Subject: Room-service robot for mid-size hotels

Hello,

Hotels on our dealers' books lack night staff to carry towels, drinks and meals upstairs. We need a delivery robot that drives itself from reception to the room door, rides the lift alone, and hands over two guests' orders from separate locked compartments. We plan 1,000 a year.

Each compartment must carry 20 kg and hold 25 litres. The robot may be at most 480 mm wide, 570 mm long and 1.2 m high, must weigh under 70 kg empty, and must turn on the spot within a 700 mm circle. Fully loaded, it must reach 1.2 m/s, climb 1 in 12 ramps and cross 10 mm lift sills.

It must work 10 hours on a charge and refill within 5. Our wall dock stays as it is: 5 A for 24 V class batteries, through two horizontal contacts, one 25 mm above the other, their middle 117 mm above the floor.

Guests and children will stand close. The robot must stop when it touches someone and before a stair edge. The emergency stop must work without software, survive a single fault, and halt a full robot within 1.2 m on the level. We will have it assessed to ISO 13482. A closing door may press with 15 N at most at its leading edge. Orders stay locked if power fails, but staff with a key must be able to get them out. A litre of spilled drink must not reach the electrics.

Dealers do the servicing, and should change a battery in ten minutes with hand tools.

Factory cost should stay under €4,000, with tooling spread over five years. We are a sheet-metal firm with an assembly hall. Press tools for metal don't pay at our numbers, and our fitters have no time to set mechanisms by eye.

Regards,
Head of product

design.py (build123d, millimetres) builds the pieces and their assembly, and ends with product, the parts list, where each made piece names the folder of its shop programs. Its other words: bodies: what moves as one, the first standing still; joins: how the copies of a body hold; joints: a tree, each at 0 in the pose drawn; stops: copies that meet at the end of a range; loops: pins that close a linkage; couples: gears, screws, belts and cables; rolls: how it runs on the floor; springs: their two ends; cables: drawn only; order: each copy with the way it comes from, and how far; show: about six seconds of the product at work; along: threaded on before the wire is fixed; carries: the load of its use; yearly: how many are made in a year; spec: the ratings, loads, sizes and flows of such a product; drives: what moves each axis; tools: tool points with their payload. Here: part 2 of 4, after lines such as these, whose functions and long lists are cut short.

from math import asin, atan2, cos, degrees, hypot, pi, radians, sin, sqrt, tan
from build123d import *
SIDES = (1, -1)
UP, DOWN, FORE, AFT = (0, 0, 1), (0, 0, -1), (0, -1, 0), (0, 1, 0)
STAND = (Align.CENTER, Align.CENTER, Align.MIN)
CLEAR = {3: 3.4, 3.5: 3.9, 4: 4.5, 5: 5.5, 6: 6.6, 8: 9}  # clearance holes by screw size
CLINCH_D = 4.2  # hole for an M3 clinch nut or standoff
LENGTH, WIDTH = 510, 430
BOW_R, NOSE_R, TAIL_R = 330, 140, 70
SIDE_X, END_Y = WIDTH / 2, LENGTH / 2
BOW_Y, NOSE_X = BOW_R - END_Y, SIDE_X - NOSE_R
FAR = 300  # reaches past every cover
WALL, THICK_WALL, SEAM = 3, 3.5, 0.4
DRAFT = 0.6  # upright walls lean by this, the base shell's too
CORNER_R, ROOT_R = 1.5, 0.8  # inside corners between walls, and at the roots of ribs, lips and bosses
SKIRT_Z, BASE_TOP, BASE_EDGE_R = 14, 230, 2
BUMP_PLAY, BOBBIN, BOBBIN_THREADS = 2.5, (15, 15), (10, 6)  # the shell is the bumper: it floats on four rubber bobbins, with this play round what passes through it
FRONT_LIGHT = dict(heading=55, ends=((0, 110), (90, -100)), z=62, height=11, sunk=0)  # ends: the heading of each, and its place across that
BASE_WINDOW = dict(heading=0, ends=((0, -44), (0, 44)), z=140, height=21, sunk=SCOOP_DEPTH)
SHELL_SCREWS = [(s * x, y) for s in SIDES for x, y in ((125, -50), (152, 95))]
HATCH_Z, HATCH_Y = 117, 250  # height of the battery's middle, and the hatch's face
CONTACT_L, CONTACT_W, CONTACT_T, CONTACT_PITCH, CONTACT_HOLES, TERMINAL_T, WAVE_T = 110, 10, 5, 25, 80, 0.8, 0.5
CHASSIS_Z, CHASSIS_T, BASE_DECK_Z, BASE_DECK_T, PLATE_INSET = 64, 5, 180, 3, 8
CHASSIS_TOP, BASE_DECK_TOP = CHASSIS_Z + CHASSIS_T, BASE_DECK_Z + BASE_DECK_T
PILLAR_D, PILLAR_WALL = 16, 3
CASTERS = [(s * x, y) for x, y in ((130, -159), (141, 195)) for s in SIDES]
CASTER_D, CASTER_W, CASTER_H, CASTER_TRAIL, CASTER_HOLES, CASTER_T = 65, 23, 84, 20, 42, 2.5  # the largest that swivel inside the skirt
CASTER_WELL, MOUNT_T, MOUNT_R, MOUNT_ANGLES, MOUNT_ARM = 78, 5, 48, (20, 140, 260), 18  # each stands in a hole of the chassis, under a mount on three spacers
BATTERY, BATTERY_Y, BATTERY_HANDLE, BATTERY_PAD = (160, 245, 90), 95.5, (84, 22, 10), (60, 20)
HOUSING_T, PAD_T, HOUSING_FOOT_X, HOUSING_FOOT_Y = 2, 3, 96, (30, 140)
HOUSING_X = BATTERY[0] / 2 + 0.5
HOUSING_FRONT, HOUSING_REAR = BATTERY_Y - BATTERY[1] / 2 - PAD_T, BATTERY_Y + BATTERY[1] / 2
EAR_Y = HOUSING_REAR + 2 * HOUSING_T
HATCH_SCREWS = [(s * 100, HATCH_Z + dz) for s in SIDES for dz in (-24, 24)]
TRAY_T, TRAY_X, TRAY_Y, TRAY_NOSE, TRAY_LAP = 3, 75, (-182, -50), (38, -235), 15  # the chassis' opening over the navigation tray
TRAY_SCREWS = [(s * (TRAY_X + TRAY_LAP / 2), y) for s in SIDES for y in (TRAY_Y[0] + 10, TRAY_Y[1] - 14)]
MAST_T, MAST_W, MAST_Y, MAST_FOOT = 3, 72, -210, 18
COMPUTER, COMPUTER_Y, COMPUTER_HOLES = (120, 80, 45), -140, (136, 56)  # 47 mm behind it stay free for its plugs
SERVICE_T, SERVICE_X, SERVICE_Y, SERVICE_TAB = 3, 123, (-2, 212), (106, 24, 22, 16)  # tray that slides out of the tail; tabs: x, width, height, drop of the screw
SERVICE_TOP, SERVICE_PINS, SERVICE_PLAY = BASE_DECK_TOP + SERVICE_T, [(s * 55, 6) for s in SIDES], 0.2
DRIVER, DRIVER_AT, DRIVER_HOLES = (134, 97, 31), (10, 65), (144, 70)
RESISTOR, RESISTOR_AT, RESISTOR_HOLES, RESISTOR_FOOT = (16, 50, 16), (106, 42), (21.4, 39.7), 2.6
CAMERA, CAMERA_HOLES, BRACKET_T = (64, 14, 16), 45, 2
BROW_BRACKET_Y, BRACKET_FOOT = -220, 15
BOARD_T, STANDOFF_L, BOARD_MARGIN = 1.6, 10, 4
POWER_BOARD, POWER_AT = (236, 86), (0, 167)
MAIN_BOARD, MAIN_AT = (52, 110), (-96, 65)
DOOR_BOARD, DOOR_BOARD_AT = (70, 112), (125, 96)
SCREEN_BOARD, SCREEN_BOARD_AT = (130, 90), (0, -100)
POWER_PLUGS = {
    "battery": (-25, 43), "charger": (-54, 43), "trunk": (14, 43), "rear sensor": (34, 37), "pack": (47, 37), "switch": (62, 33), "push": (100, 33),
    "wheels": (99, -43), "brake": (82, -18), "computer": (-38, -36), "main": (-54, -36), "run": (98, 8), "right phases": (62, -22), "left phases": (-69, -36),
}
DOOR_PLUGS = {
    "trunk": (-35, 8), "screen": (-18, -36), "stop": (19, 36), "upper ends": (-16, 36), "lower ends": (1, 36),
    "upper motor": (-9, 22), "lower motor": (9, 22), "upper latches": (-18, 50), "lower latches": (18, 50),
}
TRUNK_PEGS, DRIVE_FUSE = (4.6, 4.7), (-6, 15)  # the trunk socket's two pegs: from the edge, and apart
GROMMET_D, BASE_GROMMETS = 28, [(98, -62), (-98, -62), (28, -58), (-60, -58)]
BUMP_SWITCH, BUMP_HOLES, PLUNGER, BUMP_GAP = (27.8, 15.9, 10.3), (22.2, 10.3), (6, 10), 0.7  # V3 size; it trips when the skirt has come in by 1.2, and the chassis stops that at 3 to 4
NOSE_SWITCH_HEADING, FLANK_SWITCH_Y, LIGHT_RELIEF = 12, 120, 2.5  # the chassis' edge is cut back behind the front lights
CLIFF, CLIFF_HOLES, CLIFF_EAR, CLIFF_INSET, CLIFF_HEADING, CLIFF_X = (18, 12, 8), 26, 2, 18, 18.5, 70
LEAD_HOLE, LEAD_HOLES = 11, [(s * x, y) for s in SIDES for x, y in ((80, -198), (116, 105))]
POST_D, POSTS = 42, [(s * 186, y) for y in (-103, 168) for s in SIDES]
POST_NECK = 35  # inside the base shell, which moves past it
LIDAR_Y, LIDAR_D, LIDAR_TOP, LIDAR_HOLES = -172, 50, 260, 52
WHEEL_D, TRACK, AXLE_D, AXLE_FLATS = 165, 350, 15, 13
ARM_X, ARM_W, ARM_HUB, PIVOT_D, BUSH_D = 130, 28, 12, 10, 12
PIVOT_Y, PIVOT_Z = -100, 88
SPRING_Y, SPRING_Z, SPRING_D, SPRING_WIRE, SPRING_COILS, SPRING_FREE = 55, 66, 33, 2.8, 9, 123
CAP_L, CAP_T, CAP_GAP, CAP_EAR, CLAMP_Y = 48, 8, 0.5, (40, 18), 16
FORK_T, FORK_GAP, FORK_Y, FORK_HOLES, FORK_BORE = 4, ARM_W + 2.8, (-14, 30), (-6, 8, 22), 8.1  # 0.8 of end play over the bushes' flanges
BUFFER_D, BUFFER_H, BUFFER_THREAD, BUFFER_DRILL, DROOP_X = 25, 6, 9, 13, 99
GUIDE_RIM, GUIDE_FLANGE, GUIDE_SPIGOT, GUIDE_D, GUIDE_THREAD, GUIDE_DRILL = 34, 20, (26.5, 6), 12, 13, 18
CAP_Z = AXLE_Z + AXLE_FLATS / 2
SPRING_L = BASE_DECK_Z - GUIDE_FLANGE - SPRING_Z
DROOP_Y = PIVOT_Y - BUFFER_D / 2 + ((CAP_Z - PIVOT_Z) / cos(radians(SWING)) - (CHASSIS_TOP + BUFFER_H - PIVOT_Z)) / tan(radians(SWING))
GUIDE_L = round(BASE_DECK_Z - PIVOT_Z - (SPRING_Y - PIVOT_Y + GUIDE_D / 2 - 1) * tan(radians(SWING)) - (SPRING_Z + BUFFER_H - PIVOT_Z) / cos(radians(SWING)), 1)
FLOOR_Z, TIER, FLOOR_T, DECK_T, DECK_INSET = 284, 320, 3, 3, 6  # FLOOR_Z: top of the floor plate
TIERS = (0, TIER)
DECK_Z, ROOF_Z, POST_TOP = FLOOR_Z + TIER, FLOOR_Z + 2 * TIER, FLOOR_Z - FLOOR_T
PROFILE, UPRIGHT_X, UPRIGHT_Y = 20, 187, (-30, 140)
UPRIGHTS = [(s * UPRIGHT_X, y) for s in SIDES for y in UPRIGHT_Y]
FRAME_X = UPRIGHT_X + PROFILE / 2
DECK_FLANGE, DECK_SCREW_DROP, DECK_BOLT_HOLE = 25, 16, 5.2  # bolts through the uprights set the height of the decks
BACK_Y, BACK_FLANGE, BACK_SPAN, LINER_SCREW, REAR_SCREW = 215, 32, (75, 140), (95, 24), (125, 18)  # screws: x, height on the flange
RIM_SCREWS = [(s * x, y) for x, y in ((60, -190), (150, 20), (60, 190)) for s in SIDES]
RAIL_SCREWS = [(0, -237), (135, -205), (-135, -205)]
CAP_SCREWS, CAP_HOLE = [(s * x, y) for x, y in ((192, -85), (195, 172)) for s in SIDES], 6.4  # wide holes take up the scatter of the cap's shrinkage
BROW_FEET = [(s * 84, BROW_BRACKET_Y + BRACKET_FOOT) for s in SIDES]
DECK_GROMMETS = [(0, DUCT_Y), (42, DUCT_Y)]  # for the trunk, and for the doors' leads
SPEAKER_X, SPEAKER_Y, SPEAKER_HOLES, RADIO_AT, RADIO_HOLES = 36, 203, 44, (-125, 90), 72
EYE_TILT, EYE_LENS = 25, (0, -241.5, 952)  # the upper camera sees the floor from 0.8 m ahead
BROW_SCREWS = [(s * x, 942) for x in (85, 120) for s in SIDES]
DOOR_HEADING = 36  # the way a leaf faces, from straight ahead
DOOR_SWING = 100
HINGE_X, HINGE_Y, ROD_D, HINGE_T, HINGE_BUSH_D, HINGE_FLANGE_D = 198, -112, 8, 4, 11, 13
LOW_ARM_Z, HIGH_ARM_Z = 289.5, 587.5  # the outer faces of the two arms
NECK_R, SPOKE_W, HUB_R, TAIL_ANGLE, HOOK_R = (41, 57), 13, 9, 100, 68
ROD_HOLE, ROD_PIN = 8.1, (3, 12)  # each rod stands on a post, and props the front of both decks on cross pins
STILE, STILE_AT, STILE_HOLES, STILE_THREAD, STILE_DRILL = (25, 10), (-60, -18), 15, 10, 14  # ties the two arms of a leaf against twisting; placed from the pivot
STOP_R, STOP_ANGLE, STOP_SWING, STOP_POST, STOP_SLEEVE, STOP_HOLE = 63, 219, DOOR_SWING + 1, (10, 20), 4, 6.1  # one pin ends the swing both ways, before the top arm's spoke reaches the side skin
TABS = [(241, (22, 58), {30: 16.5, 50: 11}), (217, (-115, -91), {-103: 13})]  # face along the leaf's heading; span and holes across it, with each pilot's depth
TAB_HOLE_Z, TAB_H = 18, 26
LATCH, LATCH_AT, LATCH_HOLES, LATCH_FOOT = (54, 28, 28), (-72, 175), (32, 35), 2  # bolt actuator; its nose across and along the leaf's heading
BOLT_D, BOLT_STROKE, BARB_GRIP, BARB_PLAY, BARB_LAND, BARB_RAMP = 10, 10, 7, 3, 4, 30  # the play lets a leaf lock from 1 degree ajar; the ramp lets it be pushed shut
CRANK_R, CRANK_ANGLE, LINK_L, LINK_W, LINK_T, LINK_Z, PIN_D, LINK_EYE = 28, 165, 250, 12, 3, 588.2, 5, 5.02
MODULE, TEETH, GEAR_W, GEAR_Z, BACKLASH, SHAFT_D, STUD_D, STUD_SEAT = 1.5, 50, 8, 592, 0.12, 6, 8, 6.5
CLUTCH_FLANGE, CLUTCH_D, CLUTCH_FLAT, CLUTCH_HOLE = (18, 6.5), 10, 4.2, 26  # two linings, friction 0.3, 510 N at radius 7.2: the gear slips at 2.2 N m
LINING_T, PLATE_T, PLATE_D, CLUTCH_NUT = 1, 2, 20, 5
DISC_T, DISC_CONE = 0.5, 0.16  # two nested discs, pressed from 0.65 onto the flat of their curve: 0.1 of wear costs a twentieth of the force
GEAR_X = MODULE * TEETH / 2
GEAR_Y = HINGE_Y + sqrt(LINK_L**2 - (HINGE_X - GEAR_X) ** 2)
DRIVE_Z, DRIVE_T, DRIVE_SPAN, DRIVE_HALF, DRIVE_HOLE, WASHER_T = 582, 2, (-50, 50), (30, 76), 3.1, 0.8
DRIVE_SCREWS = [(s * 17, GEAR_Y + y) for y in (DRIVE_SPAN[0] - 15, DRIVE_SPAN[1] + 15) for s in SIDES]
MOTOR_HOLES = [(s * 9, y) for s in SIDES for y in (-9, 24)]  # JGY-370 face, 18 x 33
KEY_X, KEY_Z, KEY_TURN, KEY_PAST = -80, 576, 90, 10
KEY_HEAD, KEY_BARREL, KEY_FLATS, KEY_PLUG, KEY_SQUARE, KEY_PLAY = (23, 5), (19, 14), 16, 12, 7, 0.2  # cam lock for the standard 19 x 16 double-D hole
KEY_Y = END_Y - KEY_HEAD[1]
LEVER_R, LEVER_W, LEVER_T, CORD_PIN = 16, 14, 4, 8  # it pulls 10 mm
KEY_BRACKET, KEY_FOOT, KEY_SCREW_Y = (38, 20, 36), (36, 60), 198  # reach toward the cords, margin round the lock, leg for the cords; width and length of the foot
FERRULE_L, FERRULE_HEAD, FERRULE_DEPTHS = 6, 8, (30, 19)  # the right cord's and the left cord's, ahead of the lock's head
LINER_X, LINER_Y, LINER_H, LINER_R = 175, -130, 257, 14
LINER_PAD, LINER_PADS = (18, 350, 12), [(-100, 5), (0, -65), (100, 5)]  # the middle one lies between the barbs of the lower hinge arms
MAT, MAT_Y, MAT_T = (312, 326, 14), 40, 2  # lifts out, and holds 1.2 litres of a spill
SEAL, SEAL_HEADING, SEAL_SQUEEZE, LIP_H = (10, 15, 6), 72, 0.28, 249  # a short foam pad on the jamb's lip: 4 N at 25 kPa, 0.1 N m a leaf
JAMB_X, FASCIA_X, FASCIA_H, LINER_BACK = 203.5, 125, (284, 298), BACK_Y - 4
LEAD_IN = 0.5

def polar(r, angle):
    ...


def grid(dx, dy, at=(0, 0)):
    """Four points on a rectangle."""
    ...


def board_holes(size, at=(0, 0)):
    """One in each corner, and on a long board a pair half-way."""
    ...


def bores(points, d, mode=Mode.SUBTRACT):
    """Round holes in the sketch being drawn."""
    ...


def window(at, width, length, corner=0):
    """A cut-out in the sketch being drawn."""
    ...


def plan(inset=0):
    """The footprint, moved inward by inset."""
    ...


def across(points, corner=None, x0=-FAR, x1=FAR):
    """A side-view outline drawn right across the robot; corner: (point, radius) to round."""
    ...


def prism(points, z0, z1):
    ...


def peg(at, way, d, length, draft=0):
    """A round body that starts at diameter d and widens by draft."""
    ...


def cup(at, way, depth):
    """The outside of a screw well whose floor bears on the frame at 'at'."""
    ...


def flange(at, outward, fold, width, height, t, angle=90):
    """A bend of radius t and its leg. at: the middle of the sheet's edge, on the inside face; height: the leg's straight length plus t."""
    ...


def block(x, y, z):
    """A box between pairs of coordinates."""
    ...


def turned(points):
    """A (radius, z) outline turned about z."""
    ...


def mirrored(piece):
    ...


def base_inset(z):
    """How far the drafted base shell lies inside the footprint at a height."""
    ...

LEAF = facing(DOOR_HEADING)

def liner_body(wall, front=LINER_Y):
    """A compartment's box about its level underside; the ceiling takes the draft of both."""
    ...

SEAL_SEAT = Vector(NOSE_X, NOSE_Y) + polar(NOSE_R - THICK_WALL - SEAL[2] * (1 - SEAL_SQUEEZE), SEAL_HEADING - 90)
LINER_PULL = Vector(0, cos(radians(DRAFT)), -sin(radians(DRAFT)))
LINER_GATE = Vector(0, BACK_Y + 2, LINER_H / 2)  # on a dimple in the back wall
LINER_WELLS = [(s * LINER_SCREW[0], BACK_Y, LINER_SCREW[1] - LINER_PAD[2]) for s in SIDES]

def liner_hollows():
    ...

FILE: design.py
def liner_apron():
    """The floor runs on to the leaves, cut back for the hinge arms' tabs. Its edges lean 4 degrees or more from the pull, since the mould shuts off along them."""
    with BuildSketch() as sketch:
        add(plan(DECK_INSET + 1))
        edge = [(160, LINER_Y), (143, -172), (134, -FAR)]
        Polygon(*[(-x, y) for x, y in edge], *edge[::-1], align=None, mode=Mode.INTERSECT)
        for s in SIDES:
            Polygon(*[(s * x, y) for x, y in ((27, -216), (24, -END_Y), (76, -END_Y), (54, -216))][::s], align=None, mode=Mode.SUBTRACT)
    return sketch.sketch


def make_liner():
    low, high = FASCIA_H
    with BuildPart() as part:
        add(liner_body(0))
        add([*[cup(at, FORE, BACK_Y - LINER_BACK + 2) for at in LINER_WELLS], cup(LINER_GATE, -LINER_PULL, 8)])
        with BuildSketch(Plane.XZ.offset(-LINER_Y)):  # jambs, and the fascia that hides the door drive
            with Locations((0, (low - WALL) / 2)):
                Rectangle(2 * JAMB_X, low + WALL)
            with Locations((0, high / 2)):
                Rectangle(2 * FASCIA_X, high)
        extrude(amount=-WALL)
        fillet(part.faces().filter_by(Plane.XZ).sort_by(Axis.Y)[1].inner_wires()[0].edges(), CORNER_R)
        tip, root = (SEAL_SEAT + polar(u, SEAL_HEADING) for u in (-SEAL[0] / 2, SEAL[0] / 2))
        lip = [(tip.X - 0.8, tip.Y), (tip.X, tip.Y), (root.X, root.Y), (root.X + 0.1, LINER_Y), (tip.X - 1, LINER_Y)]
        add([prism([(s * x, y) for x, y in lip][::s], -WALL, LIP_H) for s in SIDES])
        fillet(part.edges().filter_by(Axis.Z).filter_by_position(Axis.Y, LINER_Y - 0.01, LINER_Y + 0.01).filter_by(lambda edge: FASCIA_X + 1 < abs(edge.center().X) < JAMB_X - 0.5), ROOT_R)
        rise = (FAR + LINER_Y) * tan(radians(3 * DRAFT))  # the underside is level; under the lips it rises toward the core
        add(across([(-FAR, -2 * WALL), (FAR, -2 * WALL), (FAR, 0), (LINER_Y, 0), (-FAR, rise)]), mode=Mode.SUBTRACT)
        add(liner_body(WALL, LINER_Y - 1), mode=Mode.SUBTRACT)
        extrude(liner_apron(), WALL, dir=UP)
        add(liner_hollows(), mode=Mode.SUBTRACT)
    return part.part


def mat_body(wall):
    """The drip mat's outside, or with a wall the room in it."""
    width, length, height = MAT
    with BuildPart() as part:
        with BuildSketch(Plane.XY.offset(height)):
            RectangleRounded(width - 2 * wall, length - 2 * wall, 16 - wall)
        extrude(amount=wall - height, taper=5)
        fillet(part.faces().sort_by(Axis.Z)[0].edges(), 4 - wall)
    return part.part


def make_drip_mat():
    with BuildPart() as part:
        add(mat_body(0))
        add(mat_body(MAT_T), mode=Mode.SUBTRACT)
    return part.part


# ---------------------------------------------------------------- sheet metal


CASTER_SCREWS = [p for at in CASTERS for p in grid(CASTER_HOLES, CASTER_HOLES, at)]
MOUNTS = [Pos(x, y, CASTER_H + MOUNT_T / 2) * Rot(0, 180 * (x < 0), -90 * (y > 0)) for x, y in CASTERS]
MOUNT_SCREWS = [(p.X, p.Y) for place in MOUNTS for p in [(place * Pos(polar(MOUNT_R, angle))).position for angle in MOUNT_ANGLES]]
FORK_SCREWS = [(s * ARM_X, PIVOT_Y + y) for s in SIDES for y in FORK_HOLES]
HOUSING_SCREWS = [(s * HOUSING_FOOT_X, y) for s in SIDES for y in HOUSING_FOOT_Y]
COMPUTER_SCREWS = grid(*COMPUTER_HOLES, (0, COMPUTER_Y))
MAST_SCREWS = [(s * (MAST_W / 2 - 10), MAST_Y + MAST_FOOT) for s in SIDES]
DRIVER_SCREWS = grid(*DRIVER_HOLES, DRIVER_AT)
RESISTOR_SCREWS = grid(*RESISTOR_HOLES, RESISTOR_AT)[::3]
SERVICE_SCREWS = [(s * SERVICE_TAB[0], BACK_Y, BASE_DECK_TOP - SERVICE_TAB[3]) for s in SIDES]
LIDAR_SCREWS = grid(LIDAR_HOLES, LIDAR_HOLES, (0, LIDAR_Y))
BASE_STANDOFFS = board_holes(POWER_BOARD, POWER_AT) + board_holes(MAIN_BOARD, MAIN_AT)
ROOF_STANDOFFS = board_holes(DOOR_BOARD, DOOR_BOARD_AT) + board_holes(SCREEN_BOARD, SCREEN_BOARD_AT)
HEAD_SCREWS = [(s * SPEAKER_X + k * SPEAKER_HOLES / 2, SPEAKER_Y - 16) for s in SIDES for k in SIDES] + [(RADIO_AT[0], RADIO_AT[1] + s * RADIO_HOLES / 2) for s in SIDES]
RODS = [(s * HINGE_X, HINGE_Y) for s in SIDES]
LINK_PINS = [(s * (HINGE_X + polar(CRANK_R, CRANK_ANGLE).X), HINGE_Y + polar(CRANK_R, CRANK_ANGLE).Y) for s in SIDES]
CRANK_PINS = [(s * (GEAR_X + polar(CRANK_R, CRANK_ANGLE).X), GEAR_Y + polar(CRANK_R, CRANK_ANGLE).Y) for s in SIDES]
HALL_SWITCHES = [(-GEAR_X + polar(CRANK_R, a).X, polar(CRANK_R, a).Y) for a in (360 - CRANK_ANGLE, 360 - CRANK_ANGLE - DOOR_SWING)]
STOPS = [(s * (HINGE_X + polar(STOP_R, STOP_ANGLE).X), HINGE_Y + polar(STOP_R, STOP_ANGLE).Y) for s in SIDES]
STILE_SCREWS = [(STILE_AT[0] + s * STILE_HOLES / 2, STILE_AT[1]) for s in SIDES]
LATCH_NOSE = LEAF.from_local_coords((LATCH_AT[0], 0, LATCH_AT[1]))
LATCH_FEET = grid(*LATCH_HOLES, (LATCH[0] / 2, 0))
LATCH_SCREWS = [(s * p.X, p.Y) for s in SIDES for p in [LATCH_NOSE + LEAF.x_dir * u + LEAF.z_dir * w for u, w in LATCH_FEET]]
KEY_SCREWS = [(KEY_X + s * (KEY_FOOT[0] / 2 - 7), KEY_SCREW_Y) for s in SIDES]


def underslung(at, heading):
    """A place under the chassis: its z points down, and its y outward along the heading."""
    return Plane((*tuple(at)[:2], CHASSIS_Z), x_dir=polar(1, heading), z_dir=DOWN)


def under_bow(heading, inset):
    return underslung(Vector(0, BOW_Y) + polar(BOW_R - inset, heading - 90), heading)


BUMP_INSET = base_inset(CHASSIS_Z - BUMP_SWITCH[2] / 2) + THICK_WALL + BUMP_GAP + PLUNGER[1] + BUMP_SWITCH[1] / 2
BUMP_SWITCHES = [*[under_bow(s * NOSE_SWITCH_HEADING, BUMP_INSET) for s in SIDES], *[underslung((s * (SIDE_X - BUMP_INSET), FLANK_SWITCH_Y), s * 90) for s in SIDES], underslung((0, END_Y - BUMP_INSET), 180)]
CLIFFS = [*[under_bow(s * CLIFF_HEADING, CLIFF_INSET) for s in SIDES], *[underslung((s * CLIFF_X, END_Y - CLIFF_INSET), 180) for s in SIDES]]
BUMP_SCREWS = [tuple(place.from_local_coords(at))[:2] for place in BUMP_SWITCHES for at in grid(*BUMP_HOLES)[::3]]
CLIFF_SCREWS = [tuple(place.from_local_coords((s * CLIFF_HOLES / 2, 0)))[:2] for place in CLIFFS for s in SIDES]


def tray_outline(grow):
    """The chassis' opening for the computer and the sensor mast."""
    (y0, y1), (nose, tip) = TRAY_Y, TRAY_NOSE
    half = [(TRAY_X + grow, y1 + grow / 3), (TRAY_X + grow, y0 - grow / 3), (nose + grow / 3, y0 - grow / 3), (nose + grow / 3, tip - grow / 3)]
    with BuildSketch() as sketch:
        Polygon(*half[::-1], *[(-x, y) for x, y in half], align=None)
        fillet(sketch.vertices(), 3)
    return sketch.sketch


def make_chassis_plate():
    arm, light_x = (PIVOT_Y + FORK_Y[1] + 2, SPRING_Y + SPRING_D / 2 + 12), FRONT_LIGHT["ends"][0][1]
    with BuildPart() as part:
        with BuildSketch():
            add(plan(PLATE_INSET))
            for s in SIDES:
                window((s * (light_x - 6 + FAR / 2), -FAR / 2), FAR, FAR)
            add(plan(PLATE_INSET + LIGHT_RELIEF))
            add(tray_outline(0), mode=Mode.SUBTRACT)
            for s in SIDES:
                window((s * (TRACK / 2 + 23), 2), 100, WHEEL_D + 21, 4)  # wheel
                window((s * (ARM_X + 10), sum(arm) / 2), ARM_W + 28, arm[1] - arm[0], 4)  # arm and spring
                window((s * (ARM_X - 20), 5), 48, 18, 4)  # motor cable
                window((s * 34, BATTERY_Y), 48, 170, 12)  # air for the battery
            bores(CASTERS, CASTER_WELL)
            bores(POSTS, CLEAR[8])
            bores(FORK_SCREWS, CLEAR[5])
            bores([*MOUNT_SCREWS, *HOUSING_SCREWS, *TRAY_SCREWS, *[(s * DROOP_X, DROOP_Y) for s in SIDES]], 5)
            bores(BUMP_SCREWS + CLIFF_SCREWS, 3)
            bores(LEAD_HOLES, LEAD_HOLE)
        extrude(amount=CHASSIS_T)
    return part.part


def make_caster_mount():
    """About its mid-plane: turned round or over, it serves all four corners."""
    with BuildPart() as part:
        with BuildSketch():
            RectangleRounded(CASTER_HOLES + 14, CASTER_HOLES + 14, 5)
            with Locations(*[Rot(0, 0, angle) * Pos(MOUNT_R / 2, 0) for angle in MOUNT_ANGLES]):
                SlotCenterToCenter(MOUNT_R, MOUNT_ARM)
            bores([polar(MOUNT_R, angle) for angle in MOUNT_ANGLES], CLEAR[5])
            bores(grid(CASTER_HOLES, CASTER_HOLES), 5)
        extrude(amount=MOUNT_T / 2, both=True)
    return part.part


def make_navigation_tray():
    """Drops out under the chassis with the computer, the lower camera and the lidar; its top face is z = 0."""
    with BuildPart() as part:
        with BuildSketch():
            add(tray_outline(TRAY_LAP))
            bores(TRAY_SCREWS, CLEAR[5])
            bores(COMPUTER_SCREWS + MAST_SCREWS, 3)
            with Locations((0, COMPUTER_Y)):  # air for the computer
                with GridLocations(16, 0, 7, 1):
                    SlotOverall(60, 6, rotation=90, mode=Mode.SUBTRACT)
        extrude(amount=-TRAY_T)
    return part.part


def make_sensor_mast():
    """A channel on edge: the lower camera on its web, the lidar on its top flange."""
    t, top, eye = MAST_T, BASE_DECK_TOP - CHASSIS_Z, BASE_WINDOW["z"] - CHASSIS_Z
    with BuildPart() as part:
        with BuildSketch(Plane.XY.offset(top)):
            y0, y1 = MAST_Y + 2 * t, LIDAR_Y + LIDAR_HOLES / 2 + 7
            with Locations((0, (y0 + y1) / 2)):
                Rectangle(MAST_W, y1 - y0)
            bores(LIDAR_SCREWS, 3)
        extrude(amount=-t)
        add(flange((0, y0, top - t), FORE, DOWN, MAST_W, top - 3 * t, t))
        add(flange((0, MAST_Y + t, 2 * t), DOWN, AFT, MAST_W, MAST_FOOT + 4, t))
        add([peg((x, y, 0), UP, CLEAR[3], t) for x, y in MAST_SCREWS], mode=Mode.SUBTRACT)
        add([peg((s * CAMERA_HOLES / 2, MAST_Y, eye), AFT, CLEAR[3], t) for s in SIDES], mode=Mode.SUBTRACT)
        add(block((-8, 8), (MAST_Y, MAST_Y + t), (eye - 6, eye + 6)), mode=Mode.SUBTRACT)  # for the plug
    return part.part


def make_base_deck():
    t, front, rear, (tab_x, tab_w, tab_h, _) = BASE_DECK_T, POSTS[0][1] - POST_D / 2 - 4, BACK_Y - 2 * BASE_DECK_T, SERVICE_TAB
    with BuildPart() as part:
        with BuildSketch():
            add(plan(PLATE_INSET))
            window((0, front - 100), WIDTH, 200)
            window((0, rear + 50), WIDTH, 100)
            window((0, front), 2 * TRAY_NOSE[0], 40, 6)  # for the lidar's lead
            window((0, 105), 180, 160, 10)  # air for the service tray
            for s in SIDES:
                window((s * (TRACK / 2 + 23), -5), 100, 90, 6)  # over the tyre
            bores(BASE_GROMMETS, GROMMET_D)
            bores(POSTS, CLEAR[8])
            bores([(s * ARM_X, SPRING_Y) for s in SIDES], CLEAR[6])
            bores(SHELL_SCREWS + SERVICE_PINS, 4)
        extrude(amount=t)
        add([flange((s * tab_x, rear, 0), AFT, DOWN, tab_w, tab_h - t, t) for s in SIDES])
        add([peg((x, y, z - BASE_DECK_Z), FORE, 3, t) for x, y, z in SERVICE_SCREWS], mode=Mode.SUBTRACT)
    return part.part

def make_service_tray():
    """Carries the wheel driver, the brake resistor and both boards. Its front slides under two pins, and two screws behind the hatch hold it."""
    t, (y0, y1), (tab_x, tab_w, tab_h, _) = SERVICE_T, SERVICE_Y, SERVICE_TAB
    with BuildPart() as part:
        with BuildSketch():
            with Locations((0, (y0 + y1) / 2)):
                RectangleRounded(2 * SERVICE_X, y1 - y0, 3)
            window(DRIVER_AT, DRIVER[0] - 10, DRIVER[1] - 20, 10)
            window(MAIN_AT, MAIN_BOARD[0] - 24, MAIN_BOARD[1] - 24, 10)
            for s in SIDES:
                window((s * POWER_BOARD[0] / 4, POWER_AT[1]), POWER_BOARD[0] / 2 - 20, POWER_BOARD[1] - 26, 10)
            for x, y in SERVICE_PINS:
                window((x, y0), PIN_D + 0.4, 2 * (y - y0) + PIN_D + 1, 2)
                Polygon((x - 6, y0), (x + 6, y0), (x, y0 + 6), align=None, mode=Mode.SUBTRACT)
            bores(BASE_STANDOFFS, CLINCH_D)
            bores(DRIVER_SCREWS + RESISTOR_SCREWS, 3)
        extrude(amount=t)
        add([flange((s * tab_x, y1, 0), AFT, DOWN, tab_w, tab_h, t) for s in SIDES])
        add([peg((x, y, z - BASE_DECK_TOP), AFT, CLEAR[3], t) for x, y, z in SERVICE_SCREWS], mode=Mode.SUBTRACT)
    return part.part


def make_pivot_fork():
    """It stands on the chassis. The shoulder bolt passes the +x cheek and bears on the other."""
    rise, middle, length = PIVOT_Z - CHASSIS_TOP, sum(FORK_Y) / 2, FORK_Y[1] - FORK_Y[0]
    with BuildPart() as part:
        with BuildSketch():
            with Locations((0, middle)):
                Rectangle(FORK_GAP - 2 * FORK_T, length)
            bores([(0, y) for y in FORK_HOLES], 5)
        extrude(amount=FORK_T)
        add([flange((s * (FORK_GAP / 2 - FORK_T), middle, FORK_T), (s, 0, 0), UP, length, rise + 8, FORK_T) for s in SIDES])
        chamfer(part.edges().filter_by(Axis.X).group_by(Axis.Z)[-1], 6)
        add([peg((0, 0, rise), (1, 0, 0), PIVOT_D + 0.1, FORK_GAP), peg((0, 0, rise), (-1, 0, 0), FORK_BORE, FORK_GAP)], mode=Mode.SUBTRACT)
    return part.part


def make_axle_cap():
    """About its mid-plane; it clamps the axle's upper flat, and its ear lands on the droop buffer."""
    x, y, (reach, width) = ARM_W / 2, CAP_L / 2, CAP_EAR
    with BuildPart() as part:
        with BuildSketch() as outline:
            Polygon((x, -y), (x, y), (-x, y), (-x, width - y), (-reach, width - y), (-reach, -y), align=None)
            fillet(outline.vertices(), 3)
            bores([(0, s * CLAMP_Y) for s in SIDES], 6)
        extrude(amount=CAP_T / 2, both=True)
    return part.part


def make_pressure_washer():
    """Its flat turns it with the clutch hub, so that nothing rubs on the springs or nuts."""
    play = 0.15
    with BuildPart() as part:
        Cylinder(PLATE_D / 2, PLATE_T, align=STAND)
        with BuildSketch():
            Circle(CLUTCH_D / 2 + play)
            window((-CLUTCH_FLAT - play - CLUTCH_D / 2, 0), CLUTCH_D, CLUTCH_D)
        extrude(amount=PLATE_T, mode=Mode.SUBTRACT)
    return part.part


def make_battery_housing():
    """A tunnel with feet, a front stop and two ears for the hatch."""
    t, roof = HOUSING_T, BATTERY[2] + PAD_T - 0.5
    y0, y1 = HOUSING_FRONT + t, HOUSING_REAR
    feet = (HOUSING_FOOT_Y[0] - 15, HOUSING_FOOT_Y[1] + 15)
    with BuildPart() as part:
        add(block((t - HOUSING_X, HOUSING_X - t), (y0, y1 - 4), (roof, roof + t)))
        add(flange((0, y0, roof), FORE, DOWN, 2 * HOUSING_X - 20, 50, t))
        for s in SIDES:
            wall = (s * HOUSING_X, s * (HOUSING_X + t))
            add(flange((s * (HOUSING_X - t), (y0 + y1) / 2, roof), (s, 0, 0), DOWN, y1 - y0 - 8, roof - 3 * t, t))
            add(block(wall, feet, (2 * t, 3 * t)))
            add(flange((wall[1], sum(feet) / 2, 2 * t), DOWN, (s, 0, 0), feet[1] - feet[0], 22, t))
            add(block(wall, (y1 - 4, y1), (HATCH_Z - CHASSIS_TOP - 34, HATCH_Z - CHASSIS_TOP + 34)))
            add(flange((wall[1], y1, HATCH_Z - CHASSIS_TOP), AFT, (s, 0, 0), 68, 26, t))
        add([peg((x, y, 0), UP, CLEAR[5], t) for x, y in HOUSING_SCREWS], mode=Mode.SUBTRACT)
        add([peg((x, EAR_Y, z - CHASSIS_TOP), FORE, CLINCH_D, t) for x, z in HATCH_SCREWS], mode=Mode.SUBTRACT)
    return part.part


UPPER_EYE = Pos(EYE_LENS) * Rot(EYE_TILT, 0, 0) * Pos(0, CAMERA[1], 0)  # the middle of the upper camera's back
EYE_BACK = Vector(AFT).rotate(Axis.X, EYE_TILT)


def make_brow_bracket():
    """Two upright flanges, their faces at y = 0, carry the brow; the one between them leans forward with the upper camera."""
    t, half, gap = BRACKET_T, BROW_SCREWS[2][0] + 7, CAMERA[0] / 2 + 6
    eye = Pos(0, -BROW_BRACKET_Y, -ROOF_Z) * UPPER_EYE
    y, z, tilt = eye.position.Y, eye.position.Z - 2 * t, radians(EYE_TILT)
    root = y + (2 * t + z * sin(tilt)) / cos(tilt)
    leg = (root - y) * sin(tilt) + z * cos(tilt) + CAMERA[2] / 2
    with BuildPart() as part:
        with BuildSketch():
            with Locations((0, 2 * t + 11)):
                Rectangle(2 * half, 22)
            window((0, 0), 2 * gap, 2 * root)
            bores([(x, BRACKET_FOOT) for x, _ in BROW_FEET], CLEAR[3])
        extrude(amount=t)
        add([flange((s * (half + gap + 4) / 2, 2 * t, t), FORE, UP, half - gap - 4, BROW_SCREWS[0][1] - ROOF_Z + 5, t) for s in SIDES])
        add(flange((0, root, t), FORE, UP, CAMERA[0], leg + t, t, 90 - EYE_TILT))
        add([eye * peg((s * CAMERA_HOLES / 2, 0, 0), AFT, CLEAR[3], t) for s in SIDES], mode=Mode.SUBTRACT)
        add([peg((x, 0, z - ROOF_Z), AFT, CLEAR[3.5], t) for x, z in BROW_SCREWS], mode=Mode.SUBTRACT)
        add(eye * block((-7, 7), (0, t), (-5, CAMERA[2])), mode=Mode.SUBTRACT)  # for the plug
    return part.part


def cabinet_plate(t):
    """A plate of the cabinet, top face at z = 0, with two rear flanges for the liner and the rear skin."""
    middle, width = sum(BACK_SPAN) / 2, BACK_SPAN[1] - BACK_SPAN[0]
    with BuildPart() as part:
        with BuildSketch():
            add(plan(DECK_INSET))
            window((0, BACK_Y - t + 44), WIDTH, 100)
            for s in SIDES:
                with Locations((s * middle, BACK_Y - t - 3)):
                    Rectangle(width, 6)
            bores(RODS, ROD_HOLE)
            bores(STOPS, STOP_HOLE)
        extrude(amount=-t)
        for s in SIDES:
            add(flange((s * middle, BACK_Y - t, 0), AFT, UP, width, BACK_FLANGE, t))
            add([peg((s * x, BACK_Y, z), AFT, 3, t) for x, z in (LINER_SCREW, REAR_SCREW)], mode=Mode.SUBTRACT)
    return part.part


def make_floor_plate():
    with BuildPart() as part:
        add(cabinet_plate(FLOOR_T))
        with BuildSketch():
            bores(POSTS, CLEAR[8], Mode.ADD)
            bores(UPRIGHTS, CLEAR[5], Mode.ADD)
            bores(RIM_SCREWS, CLEAR[3.5], Mode.ADD)
            with Locations(*grid(100, 140, (0, 20))):  # between the liner's pads
                RectangleRounded(56, 110, 10)
        extrude(amount=-FLOOR_T, mode=Mode.SUBTRACT)
    return part.part


def make_deck():
    """Middle deck and roof are one piece. The side flanges end in ears that lie on the uprights."""
    t, (y0, y1), half = DECK_T, UPRIGHT_Y, PROFILE / 2
    with BuildPart() as part:
        add(cabinet_plate(t))
        with BuildSketch():  # a tongue holds the cables that climb behind the liners
            (x0, y), (x1, _) = DECK_GROMMETS
            with Locations(((x0 + x1) / 2, y - 8)):
                RectangleRounded(x1 - x0 + GROMMET_D + 16, GROMMET_D + 24, 6)
        extrude(amount=-t)
        with BuildSketch():
            for s in SIDES:
                with Locations((s * (FRAME_X - t + 15), (y0 + y1) / 2)):
                    Rectangle(30, y1 - y0)
                with Locations((s * (UPRIGHT_X + 9.5), y0 - 1), (s * (UPRIGHT_X + 9.5), y1 + 1)):
                    Rectangle(2 * PROFILE, PROFILE + 3)
            bores(LINK_PINS, 12, Mode.ADD)  # the link pins go in through these
            bores([(GEAR_X, GEAR_Y)], CLUTCH_HOLE, Mode.ADD)
            bores(DECK_GROMMETS, GROMMET_D, Mode.ADD)
            bores(CAP_SCREWS, CAP_HOLE, Mode.ADD)
            bores(ROOF_STANDOFFS, CLINCH_D, Mode.ADD)
            bores(DRIVE_SCREWS + RAIL_SCREWS + BROW_FEET + HEAD_SCREWS + LATCH_SCREWS + KEY_SCREWS, 3, Mode.ADD)
        extrude(amount=-t, mode=Mode.SUBTRACT)
        for s in SIDES:
            add(flange((s * (FRAME_X - t), (y0 + y1) / 2, -t), (s, 0, 0), DOWN, y1 - y0 - PROFILE - 1, DECK_FLANGE - t, t))
            add(block((s * FRAME_X, s * (FRAME_X + t)), (y0 - half + 1, y1 + half - 1), (-DECK_FLANGE, -3 * t)))
            add([peg((s * FRAME_X, y, -DECK_SCREW_DROP), (s, 0, 0), DECK_BOLT_HOLE, t) for y in UPRIGHT_Y], mode=Mode.SUBTRACT)
    return part.part


def make_drive_bracket():
    """A hat that carries the door motor, the idler's stud and the two end switches; its origin lies between the gears."""
    t, (y0, y1), (neck, half) = DRIVE_T, DRIVE_SPAN, DRIVE_HALF
    rise = DECK_Z - DECK_T - DRIVE_Z
    with BuildPart() as part:
        with BuildSketch():
            edge = [(neck, y0 + t), (neck, y0 + 8), (half, -18), (half, y1 - 12), (neck, y1 - 6), (neck, y1 - t)]
            Polygon(*edge, *[(-x, y) for x, y in edge[::-1]], align=None)
            bores([(GEAR_X, 0)], SHAFT_D + 5)
            bores([(GEAR_X + x, y) for x, y in MOTOR_HOLES], DRIVE_HOLE)
            bores([(-GEAR_X, 0)], STUD_SEAT)
            bores(HALL_SWITCHES, 5)
        extrude(amount=t)
        for y, s in zip(DRIVE_SPAN, (-1, 1)):
            add(flange((0, y - s * t, t), (0, s, 0), UP, 2 * neck, rise - 3 * t, t))
            add(flange((0, y + s * t, rise - 2 * t), UP, (0, s, 0), 2 * neck, 20, t))
        add([peg((x, y - GEAR_Y, rise), DOWN, DRIVE_HOLE, t) for x, y in DRIVE_SCREWS], mode=Mode.SUBTRACT)
    return part.part


def double_d(play=0):
    """The section of a cam lock's barrel."""
    with BuildSketch() as sketch:
        Circle((KEY_BARREL[0] + play) / 2)
        Rectangle(KEY_FLATS + play, 2 * KEY_BARREL[0], mode=Mode.INTERSECT)
    return sketch.sketch


def make_release_bracket():
    """About the key lock, whose head bears on z = 0; y is up. Its foot lies under the deck, and its side leg holds the cords' ferrules."""
    t, (reach, margin, leg), (width, length), top = BRACKET_T, KEY_BRACKET, KEY_FOOT, DECK_Z - DECK_T - KEY_Z
    with BuildPart() as part:
        with BuildSketch():
            x, y = 2 * t - reach, margin / 2
            Polygon((x, -y), (-width / 2, -margin), (width / 2, -margin), (width / 2, top - 2 * t), (-width / 2, top - 2 * t), (x, y), align=None)
            add(double_d(KEY_PLAY), mode=Mode.SUBTRACT)
        extrude(amount=t)
        add([flange((0, top - 2 * t, t), AFT, UP, width, length - t, t), flange((x, 0, t), (-1, 0, 0), UP, margin, leg, t)])
        add([peg((sx - KEY_X, top, KEY_Y - sy), FORE, CLEAR[3], t) for sx, sy in KEY_SCREWS], mode=Mode.SUBTRACT)
        add([peg((-reach, 0, z), (1, 0, 0), CLEAR[5], t) for z in FERRULE_DEPTHS], mode=Mode.SUBTRACT)
    return part.part


def make_release_lever():
    """It sits on the lock's square; the eyes of both cords lie on the pin at its end."""
    with BuildPart() as part:
        with BuildSketch():
            Circle(LEVER_W / 2 + 3)
            with Locations((LEVER_R / 2, 0)):
                SlotCenterToCenter(LEVER_R, LEVER_W)
            window((0, 0), KEY_SQUARE + KEY_PLAY, KEY_SQUARE + KEY_PLAY)
            bores([(LEVER_R, 0)], 4)
        extrude(amount=LEVER_T)
    return part.part


def make_door_link():
    with BuildPart() as part:
        with BuildSketch():
            SlotCenterToCenter(LINK_L, LINK_W)
            bores([(s * LINK_L / 2, 0) for s in SIDES], LINK_EYE)
        extrude(amount=LINK_T)
    return part.part


def make_hinge_arm_a():
    """A gooseneck round the jamb, about its pivot; +x runs along the leaf and the tabs stand toward -y.
    Its bar stiffens the leaf, meets the stop when shut, and ends in the barb for the bolt; the hook on its tail meets the stop when open."""
    t, (r0, r1), pin = HINGE_T, NECK_R, STOP_POST[0] / 2
    spoke, tail, stop = (angle - DOOR_HEADING for angle in (CRANK_ANGLE, TAIL_ANGLE, STOP_ANGLE))
    pivot = LEAF.to_local_coords(Vector(HINGE_X, HINGE_Y))
    tabs = [(u0 - pivot.X, u1 - pivot.X, pivot.Z - face + 2 * t) for face, (u0, u1), _ in TABS]
    (a0, a1, a), (b0, b1, b) = tabs
    shut, hook = polar(STOP_R, stop).Y - pin, stop - STOP_SWING - degrees(asin(pin / STOP_R))
    nose, barb = LATCH_AT[0] - pivot.X - BOLT_STROKE, pivot.Z - LATCH_AT[1] + BOLT_D / 2 + BARB_PLAY
    bar = [(a0, a), (a1, a), (a1, shut - 8), polar(r0 + 3, 190), polar(r1 - 6, stop), (-r1 + 1, shut), (a0 - 4, shut), (nose - 2, b + 16)]
    back = barb + BARB_LAND + (BARB_GRIP + 2) / tan(radians(BARB_RAMP))
    bar += [(nose - 2, barb), (nose + BARB_GRIP, barb), (nose + BARB_GRIP, barb + BARB_LAND), (nose - 2, back), (nose - 12, back), (nose - 15, b + 18), (b0, b + 12)]
    bar += [(b0, b), (b1, b), (b1, b + t / 2), (b1 + t, b + t / 2), (b1 + 3 * t, b - t / 2), (a0 - 3 * t, a), (a0 - t, a + t / 2), (a0, a + t / 2)]
    with BuildPart() as part:
        with BuildSketch() as outline:
            Circle(r1)
            Polygon(polar(r0, tail), polar(HOOK_R, tail), polar(HOOK_R, hook), polar(r0, hook), align=None)
            Circle(r0, mode=Mode.SUBTRACT)
            Polygon((0, 0), polar(120, tail), (-200, 120), (-200, shut - 8), (0, shut - 8), align=None, mode=Mode.INTERSECT)
            Polygon(*bar, align=None)
            fillet(outline.vertices().filter_by_position(Axis.X, b0 - 1, a0).filter_by_position(Axis.Y, back - 1, back + 1), 4)  # a hand meets the barb on the open leaf
            with Locations(Rot(0, 0, spoke) * Pos((r1 - SPOKE_W) / 2, 0)):
                SlotCenterToCenter(r1 - SPOKE_W, SPOKE_W)
            Circle(HUB_R)
            bores([(0, 0)], HINGE_BUSH_D)
            bores([polar(CRANK_R, spoke)], 4)
            bores(STILE_SCREWS, CLEAR[4])
        extrude(amount=t)
        for (u0, u1, root), (_, _, holes) in zip(tabs, TABS):
            add(flange(((u0 + u1) / 2, root, t), FORE, UP, u1 - u0, TAB_H - t, t))
            add([peg((u - pivot.X, root, TAB_HOLE_Z), FORE, CLEAR[3.5], 2 * t) for u in holes], mode=Mode.SUBTRACT)
    return part.part


def make_hinge_arm_b():
    return mirrored(make_hinge_arm_a())


def make_contact_bar():
    with BuildPart() as part:
        with BuildSketch():
            SlotOverall(CONTACT_L, CONTACT_W)
            bores([(s * CONTACT_HOLES / 2, 0) for s in SIDES], 3)
        extrude(amount=CONTACT_T)
    return part.part


def make_liner_pad():
    with BuildPart() as part:
        Box(*LINER_PAD, align=STAND)
    return part.part


def make_jamb_seal():
    with BuildPart() as part:
        Box(*SEAL, align=STAND)
    return part.part


def make_battery_pad():
    with BuildPart() as part:
        Box(*BATTERY_PAD, PAD_T, align=STAND)
    return part.part


# ---------------------------------------------------------------- turned, milled and sawn pieces

POST_L, POST_THREAD, POST_DRILL = POST_TOP - BASE_DECK_TOP, 18, 24


def blind_thread(d, pitch, depth, drill):
    """A tapped hole that goes up from z = 0: mouth, thread, core hole and drill point."""
    core = (d - pitch) / 2
    return [(d / 2 + LEAD_IN, 0), (d / 2, LEAD_IN), (d / 2, depth), (core, depth), (core, drill), (0, drill + 0.6 * core)]


def post_foot():
    """From the base deck up: the neck, and the cone that leads to the full diameter just over the shell."""
    neck, r, z = POST_NECK / 2, POST_D / 2, BASE_TOP - BASE_DECK_TOP
    return [(neck - 1, 0), (neck, 1), (neck, z + 1), (r, z + BUMP_PLAY)]


def make_post():
    r, hole = POST_D / 2, blind_thread(8, 1.2, POST_THREAD, POST_DRILL)
    return turned([*hole[::-1], *post_foot(), *[(x, POST_L - z) for x, z in [(r, 1), (r - 1, 0), *hole]]])


def make_pillar():
    with BuildPart() as part:
        Cylinder(PILLAR_D / 2, BASE_DECK_Z - CHASSIS_TOP, align=STAND)
        Hole(PILLAR_D / 2 - PILLAR_WALL)
    return part.part


def guide_outline():
    """From the deck down: the spring's seat, its spigot, and the stem whose tip is the upper bump stop."""
    rim, spigot, r, step = GUIDE_RIM / 2, GUIDE_SPIGOT[0] / 2, GUIDE_D / 2, GUIDE_FLANGE + GUIDE_SPIGOT[1]
    return [(rim, 0), (rim, GUIDE_FLANGE), (spigot, GUIDE_FLANGE), (spigot, step - 1), (spigot - 1, step), (r, step), (r, GUIDE_L - 1), (r - 1, GUIDE_L)]


def make_spring_guide():
    return turned([*blind_thread(6, 1, GUIDE_THREAD, GUIDE_DRILL)[::-1], *guide_outline(), (0, GUIDE_L)])


def make_suspension_spring():
    with BuildPart() as part:
        Cylinder(SPRING_D / 2, SPRING_L, align=STAND)
        Hole(SPRING_D / 2 - SPRING_WIRE)
    return part.part


AXLE_ARM, SPRING_ARM = -PIVOT_Y, SPRING_Y - PIVOT_Y
ARM_L, ARM_SLOT, ARM_SADDLE, ARM_SEAT = SPRING_ARM + SPRING_D / 2 + 2, AXLE_FLATS - CAP_GAP, CAP_Z - CAP_GAP - PIVOT_Z, SPRING_Z - PIVOT_Z
ARM_NECK, ARM_RISE, ARM_LAND, ARM_FILLET = 38, 9, ARM_SEAT - 25, 8  # its underside rises by degrees over the fork's foot and under the tail, and has a level land for the axle screws


def arm_outline():
    """In side view, about the pivot: a neck, the saddle for the axle, and the tail that seats the spring."""
    heel, front, back, slope = polar(ARM_HUB, ARM_RISE - 90), AXLE_ARM - CAP_L / 2, AXLE_ARM + CAP_L / 2, tan(radians(ARM_RISE))
    corners = [(ARM_NECK, heel.Y + (ARM_NECK - heel.X) * slope), (front - 2, ARM_LAND), (back, ARM_SEAT), (front - 4, ARM_SADDLE), (ARM_NECK, ARM_HUB)]
    under = [heel, *corners[:2], (back, ARM_LAND), (ARM_L, ARM_LAND + (ARM_L - back) * slope)]
    with BuildSketch() as sketch:
        with BuildLine():
            CenterArc((0, 0), ARM_HUB, 90, 180 + ARM_RISE)
            Polyline(*under, (ARM_L, ARM_SEAT), corners[2], (back, ARM_SADDLE), *corners[3:], (0, ARM_HUB))
        make_face()
        fillet([sketch.vertices().sort_by_distance((*corner, 0))[0] for corner in corners], ARM_FILLET)
    return sketch.sketch


def make_swing_arm():
    """About its pivot, pointing aft. The axle lies in the slot of the saddle; its screws come out from under the robot."""
    with BuildPart() as part:
        with BuildSketch(Plane.YZ):
            add(arm_outline())
            window((AXLE_ARM, ARM_SADDLE), AXLE_D + 0.2, 2 * ARM_SLOT)
            bores([(0, 0)], BUSH_D)
        extrude(amount=ARM_W / 2, both=True)
        chamfer(part.edges().filter_by(GeomType.CIRCLE).filter_by(lambda e: abs(e.radius - BUSH_D / 2) < 0.01), LEAD_IN)
        add([peg((0, AXLE_ARM + s * CLAMP_Y, ARM_LAND), UP, CLEAR[6], ARM_SADDLE - ARM_LAND) for s in SIDES], mode=Mode.SUBTRACT)
        with Locations(Pos(0, SPRING_ARM, ARM_SEAT) * Rot(180, 0, 0)):
            add(turned([(0, 0), *blind_thread(5, 0.8, BUFFER_THREAD, BUFFER_DRILL)]), mode=Mode.SUBTRACT)
    return part.part


STILE_L = HIGH_ARM_Z - LOW_ARM_Z - 2 * HINGE_T
STILE_ENDS = [((s * STILE_HOLES / 2, 0, z), way) for z, way in ((0, UP), (STILE_L, DOWN)) for s in SIDES]


def make_leaf_stile():
    with BuildPart() as part:
        Box(*STILE, STILE_L, align=STAND)
        with Locations(*[Plane(at, z_dir=way) for at, way in STILE_ENDS]):
            add(turned([(0, 0), *blind_thread(4, 0.7, STILE_THREAD, STILE_DRILL)]), mode=Mode.SUBTRACT)
    return part.part


UPRIGHT_L, UPRIGHT_CORE, UPRIGHT_THREAD = 2 * TIER, 4.2, 16
UPRIGHT_HOLES = [(-PROFILE / 2, 0, TIER - DECK_SCREW_DROP + dz) for dz in TIERS]


def upright_outline():
    """20 x 20 profile, slot 6: mouth 6.2, lips 1.8, 11 wide inside, 6.1 deep."""
    h = PROFILE / 2
    side = [(h, 0.5 - h), (h, -3.1), (h - 1.8, -3.1), (h - 1.8, -5.5), (h - 3.4, -5.5), (h - 6.1, -2.8)]
    side += [(x, -y) for x, y in side[::-1]]
    return [p for x, y in [(1, 0), (0, 1), (-1, 0), (0, -1)] for p in [(a * x - b * y, a * y + b * x) for a, b in side]]


def make_upright():
    with BuildPart() as part:
        with BuildSketch():
            Polygon(*upright_outline(), align=None)
            bores([(0, 0)], UPRIGHT_CORE)
        extrude(amount=UPRIGHT_L)
        Cylinder(5 / 2, UPRIGHT_THREAD, align=STAND, mode=Mode.SUBTRACT)
        add([peg(at, (1, 0, 0), DECK_BOLT_HOLE, PROFILE) for at in UPRIGHT_HOLES], mode=Mode.SUBTRACT)
    return part.part


ROD_L = ROOF_Z - POST_TOP
ROD_HOLES = [DECK_Z - DECK_T - ROD_PIN[0] / 2 - POST_TOP + dz for dz in TIERS]


def make_hinge_rod():
    with BuildPart() as part:
        Cylinder(ROD_D / 2, ROD_L, align=STAND)
        chamfer(part.edges().filter_by(GeomType.CIRCLE), LEAD_IN)
        add([peg((-ROD_D, 0, z), (1, 0, 0), ROD_PIN[0], 2 * ROD_D) for z in ROD_HOLES], mode=Mode.SUBTRACT)
    return part.part


BUSH_L, SPACER_L = LOW_ARM_Z - FLOOR_Z, 4


def hinge_bush_outline():
    """The spigot stands up from z = 0 through the arm, 0.09 tight; the flange below it spaces the arm from the deck."""
    bore, spigot, rim, top = ROD_D / 2 + 0.1, HINGE_BUSH_D / 2 + 0.045, HINGE_FLANGE_D / 2, HINGE_T + 1.5
    return [(bore, -BUSH_L), (rim, -BUSH_L), (rim, 0), (spigot, 0), (spigot, top - LEAD_IN), (spigot - LEAD_IN, top), (bore, top)]


def make_hinge_bush():
    return turned(hinge_bush_outline())


STUD_COLLAR, STUD_L, STUD_THREAD = GEAR_Z - DRIVE_Z - DRIVE_T, DECK_Z - DECK_T - DRIVE_Z - DRIVE_T - 0.5, 11
STUD_SPIGOT, STUD_RELIEF = DRIVE_T - 0.2, DRIVE_T + 1.3


def stud_outline():
    """From the threaded end up: M6, relief, the spigot that sets the gears' distance, collar, journal."""
    r, spigot = STUD_D / 2 - 0.025, STUD_SEAT / 2 - 0.015
    foot = [(0, -STUD_THREAD), (2.4, -STUD_THREAD), (3, 0.6 - STUD_THREAD), (3, -STUD_RELIEF), (2.3, -STUD_RELIEF), (2.3, -STUD_SPIGOT), (spigot, -STUD_SPIGOT), (spigot, 0)]
    return [*foot, (7, 0), (7, STUD_COLLAR), (r, STUD_COLLAR), (r, STUD_L - LEAD_IN), (r - LEAD_IN, STUD_L), (0, STUD_L)]


def make_idler_stud():
    return turned(stud_outline())


def gear_outline():
    """Involute teeth of 20 degrees, the first on +x."""
    pitch, base = GEAR_X, GEAR_X * cos(radians(20))
    root, tip = pitch - 1.25 * MODULE, pitch + MODULE

    def half(r):
        involute = [sqrt(q**2 / base**2 - 1) - atan2(sqrt(q**2 - base**2), base) for q in (pitch, r)]
        return degrees((pi * MODULE / 2 - BACKLASH) / (2 * pitch) + involute[0] - involute[1])

    with BuildSketch() as sketch:
        with BuildLine():
            for k in range(TEETH):
                a, b = 360 * k / TEETH, 360 * (k + 1) / TEETH
                for s in SIDES:
                    ThreePointArc(*[polar(r, a + s * half(r)) for r in (root, pitch, tip)])
                Line(polar(tip, a - half(tip)), polar(tip, a + half(tip)))
                Line(polar(root, a + half(root)), polar(root, b - half(root)))
        make_face()
    return sketch.sketch


DRIVE_PIN, IDLER_PIN = polar(CRANK_R, CRANK_ANGLE), polar(CRANK_R, 180 - CRANK_ANGLE - 180 / TEETH)
IDLER_HUB, MAGNET = (16, 0.7), (6, 3)
CLUTCH_Z, SET_SCREW_Z = GEAR_Z - LINING_T, -CLUTCH_FLANGE[1] / 2
PLATE_Z = GEAR_Z + GEAR_W + LINING_T
CLUTCH_NUT_Z = PLATE_Z + PLATE_T + 2 * DISC_T + DISC_CONE
CLUTCH_L, CLUTCH_THREAD = round(CLUTCH_NUT_Z + 2 * CLUTCH_NUT - CLUTCH_Z + 0.15, 1), 12
FLAT_Z = PLATE_Z - CLUTCH_Z - 0.6


def clutch_hub_outline():
    """From the flange's back up: flange, journal for the gear, M10 x 1."""
    (flange_d, flange_l), r = CLUTCH_FLANGE, CLUTCH_D / 2
    return [(flange_d / 2, -flange_l), (flange_d / 2, 0), (r, 0), (r, CLUTCH_L - 0.6), (r - 0.6, CLUTCH_L)]


def make_clutch_hub():
    foot, bore = -CLUTCH_FLANGE[1], SHAFT_D / 2
    with BuildPart() as part:
        add(turned([(bore, foot + LEAD_IN), (bore + LEAD_IN, foot), *clutch_hub_outline(), (bore, CLUTCH_L)]))
        add(peg((0, 0, SET_SCREW_Z), (1, 0, 0), 4, CLUTCH_FLANGE[0]), mode=Mode.SUBTRACT)
        add(block((-CLUTCH_D, -CLUTCH_FLAT), (-CLUTCH_D, CLUTCH_D), (FLAT_Z, CLUTCH_L)), mode=Mode.SUBTRACT)
    return part.part


def make_drive_gear():
    with BuildPart() as part:
        extrude(gear_outline(), GEAR_W, dir=UP)
        with Locations(Plane((0, 0, 0), z_dir=DOWN)):
            CounterSinkHole(CLUTCH_D / 2 + 0.05, CLUTCH_D / 2 + LEAD_IN, counter_sink_angle=90)
        with Locations(DRIVE_PIN):
            Hole(4 / 2)
    return part.part


def make_idler_gear():
    with BuildPart() as part:
        extrude(gear_outline(), GEAR_W, dir=UP)
        add(peg((0, 0, GEAR_W), UP, *IDLER_HUB))
        with Locations(Plane((0, 0, 0), z_dir=DOWN)):
            CounterSinkHole(STUD_D / 2 + 0.05, STUD_D / 2 + LEAD_IN, counter_sink_angle=90)
        with Locations(IDLER_PIN):
            Hole(4 / 2)
        add(peg(-IDLER_PIN, UP, MAGNET[0] + 0.1, MAGNET[1]), mode=Mode.SUBTRACT)
    return part.part


def make_board(size, pegs=()):
    """pegs: place and diameter of the holes that locate a plug or fuse holder."""
    with BuildPart() as part:
        with BuildSketch():
            Rectangle(*size)
            bores(board_holes(size), 3.2)
            for at, d in pegs:
                bores([at], d)
        extrude(amount=BOARD_T)
    return part.part

def make_power_board():
    return make_board(POWER_BOARD, [*[(Vector(POWER_PLUGS["trunk"]) - (s * TRUNK_PEGS[1] / 2, TRUNK_PEGS[0]), 3) for s in SIDES], (DRIVE_FUSE, 2.4)])


def make_main_board():
    return make_board(MAIN_BOARD)


def make_door_board():
    return make_board(DOOR_BOARD, [(Vector(DOOR_PLUGS["trunk"]) + (TRUNK_PEGS[0], s * TRUNK_PEGS[1] / 2), 3) for s in SIDES])



HEADS = {  # diameter, height and key of the head
    "ISO4762": {5: (8.5, 5, 4), 6: (10, 6, 5), 8: (13, 8, 6)},
    "ISO7380": {3: (5.7, 1.65, 2), 4: (7.6, 2.2, 2.5), 5: (9.5, 2.75, 3), 6: (10.5, 3.3, 4), 8: (14, 4.4, 5)},
    "TAPPING": {3.5: (6.6, 2.9, 2.5)},
}


def make_screw(name):
    standard, size = name.split()
    d, length = (float(v) for v in size.lstrip("M").split("x"))
    head, height, key = HEADS[standard][d]
    with BuildPart() as part:
        with BuildSketch(Plane.XZ):
            with BuildLine():
                tip, point = (0.35, 2.8) if standard == "TAPPING" else (d / 2 - LEAD_IN, LEAD_IN)
                rim = height * {"ISO4762": 0.9, "ISO7380": 0.15, "TAPPING": 0.5}[standard]
                crown = head * (0.45 if standard == "ISO4762" else 0.27)
                Polyline((crown, height), (0, height), (0, -length), (tip, -length), (d / 2, point - length), (d / 2, 0), (head / 2, 0), (head / 2, rim))
                RadiusArc((head / 2, rim), (crown, height), -head / 2)
            make_face()
        revolve(axis=Axis.Z)
        with BuildSketch(Plane.XY.offset(height)):
            RegularPolygon(key / 2, 6, major_radius=False)
        extrude(amount=-0.55 * height, mode=Mode.SUBTRACT)
    return part.part


def make_sleeve(bore, outside, length):
    """Washers, spacers, standoffs, magnets and bearings."""
    return turned([(bore / 2, 0), (outside / 2, 0), (outside / 2, length), (bore / 2, length)])


def make_nut(d, key, height, collar=0):
    with BuildPart() as part:
        with BuildSketch():
            RegularPolygon(key / 2, 6, major_radius=False)
        extrude(amount=height)
        Cylinder(0.47 * key, height + collar, align=STAND)
        Hole(d / 2)
    return part.part


def make_shoulder_screw(d, shoulder, thread, length, head, height):
    """The origin lies where the shoulder bears."""
    with BuildPart() as part:
        add(turned([(0, -length), (thread / 2, -length), (thread / 2, 0), (d / 2 - 0.02, 0), (d / 2 - 0.02, shoulder), (head / 2, shoulder), (head / 2, shoulder + height), (0, shoulder + height)]))
        with BuildSketch(Plane.XY.offset(shoulder + height)):
            RegularPolygon(d / 4, 6, major_radius=False)
        extrude(amount=-0.6 * height, mode=Mode.SUBTRACT)
    return part.part


def make_set_screw():
    with BuildPart() as part:
        add(peg((0, 0, 0), DOWN, 4, 6))
        with BuildSketch():
            RegularPolygon(1, 6, major_radius=False)
        extrude(amount=-2, mode=Mode.SUBTRACT)
    return part.part


def make_clinch_nut():
    return turned([(1.5, -0.9), (CLINCH_D / 2, -0.9), (CLINCH_D / 2, 0), (3.15, 0), (3.15, 1.5), (1.5, 1.5)])


def make_disc_spring():
    """As fitted: its rim stands on z = 0."""
    return turned([(5.1, DISC_CONE), (10, 0), (10, DISC_T), (5.1, DISC_T + DISC_CONE)])


def make_ring_terminal():
    """Its barrel lies along +x."""
    with BuildPart() as part:
        with BuildSketch():
            Circle(3.3)
            Rectangle(8, 4, align=(Align.MIN, Align.CENTER))
            bores([(0, 0)], 3.2)
        extrude(amount=TERMINAL_T)
        add(block((7, 15), (-2.2, 2.2), (0, 4.4)))
        add(peg((9, 0, 2.2), (1, 0, 0), 3.2, 6), mode=Mode.SUBTRACT)
    return part.part


def make_cable_clip():
    """It hangs from z = 0; the lead runs along y."""
    with BuildPart() as part:
        add(block((-6, 6), (-6, 6), (-1.2, 0)))
        add(block((-3, 3), (-3, 3), (-6.2, -1.2)))
        add([peg((0, -3, -3.5), AFT, 3, 6), block((-0.8, 0.8), (-3, 3), (-6.2, -3.5))], mode=Mode.SUBTRACT)
    return part.part


def make_insert():
    return turned([(2.5, 0), (2.5, -8), (3, -8), (3, 0)])


def make_slot_nut():
    """For a slot-6 profile; the origin lies on the profile's face. Its sprung ball presses on the slot's floor, so it stays where it is set."""
    with BuildPart() as part:
        with BuildSketch(Plane.XZ):
            half = [(2.9, -0.5), (2.9, -1.8), (5, -1.8), (5, -3.4), (3.4, -5)]
            Polygon(*half, *[(-x, z) for x, z in half[::-1]], align=None)
        extrude(amount=8, both=True)
        Hole(5 / 2)
        with Locations((0, 5.5, -4.6)):
            Sphere(1.5)
    return part.part


def make_pivot_bush():
    return turned([(PIVOT_D / 2 + 0.03, -10), (BUSH_D / 2, -10), (BUSH_D / 2, 0), (9, 0), (9, 1), (PIVOT_D / 2 + 0.03, 1)])


def make_buffer():
    return turned([(0, -6), (2.5, -6), (2.5, 0), (BUFFER_D / 2, 0), (BUFFER_D / 2, BUFFER_H), (0, BUFFER_H)])


def make_bobbin():
    (d, height), (stud, depth) = BOBBIN, BOBBIN_THREADS
    return turned([(0, -stud), (2, -stud), (2, 0), (d / 2, 0), (d / 2, height), (2, height), (2, height - depth), (0, height - depth)])


def make_grommet(hole, t, wall):
    bore, groove, lip = hole / 2 - wall, hole / 2, hole / 2 + 2.5
    return turned([(bore, -2), (groove, -2), (groove + 1, 0), (groove, 0), (groove, t), (lip, t), (lip, t + 2), (bore, t + 2)])
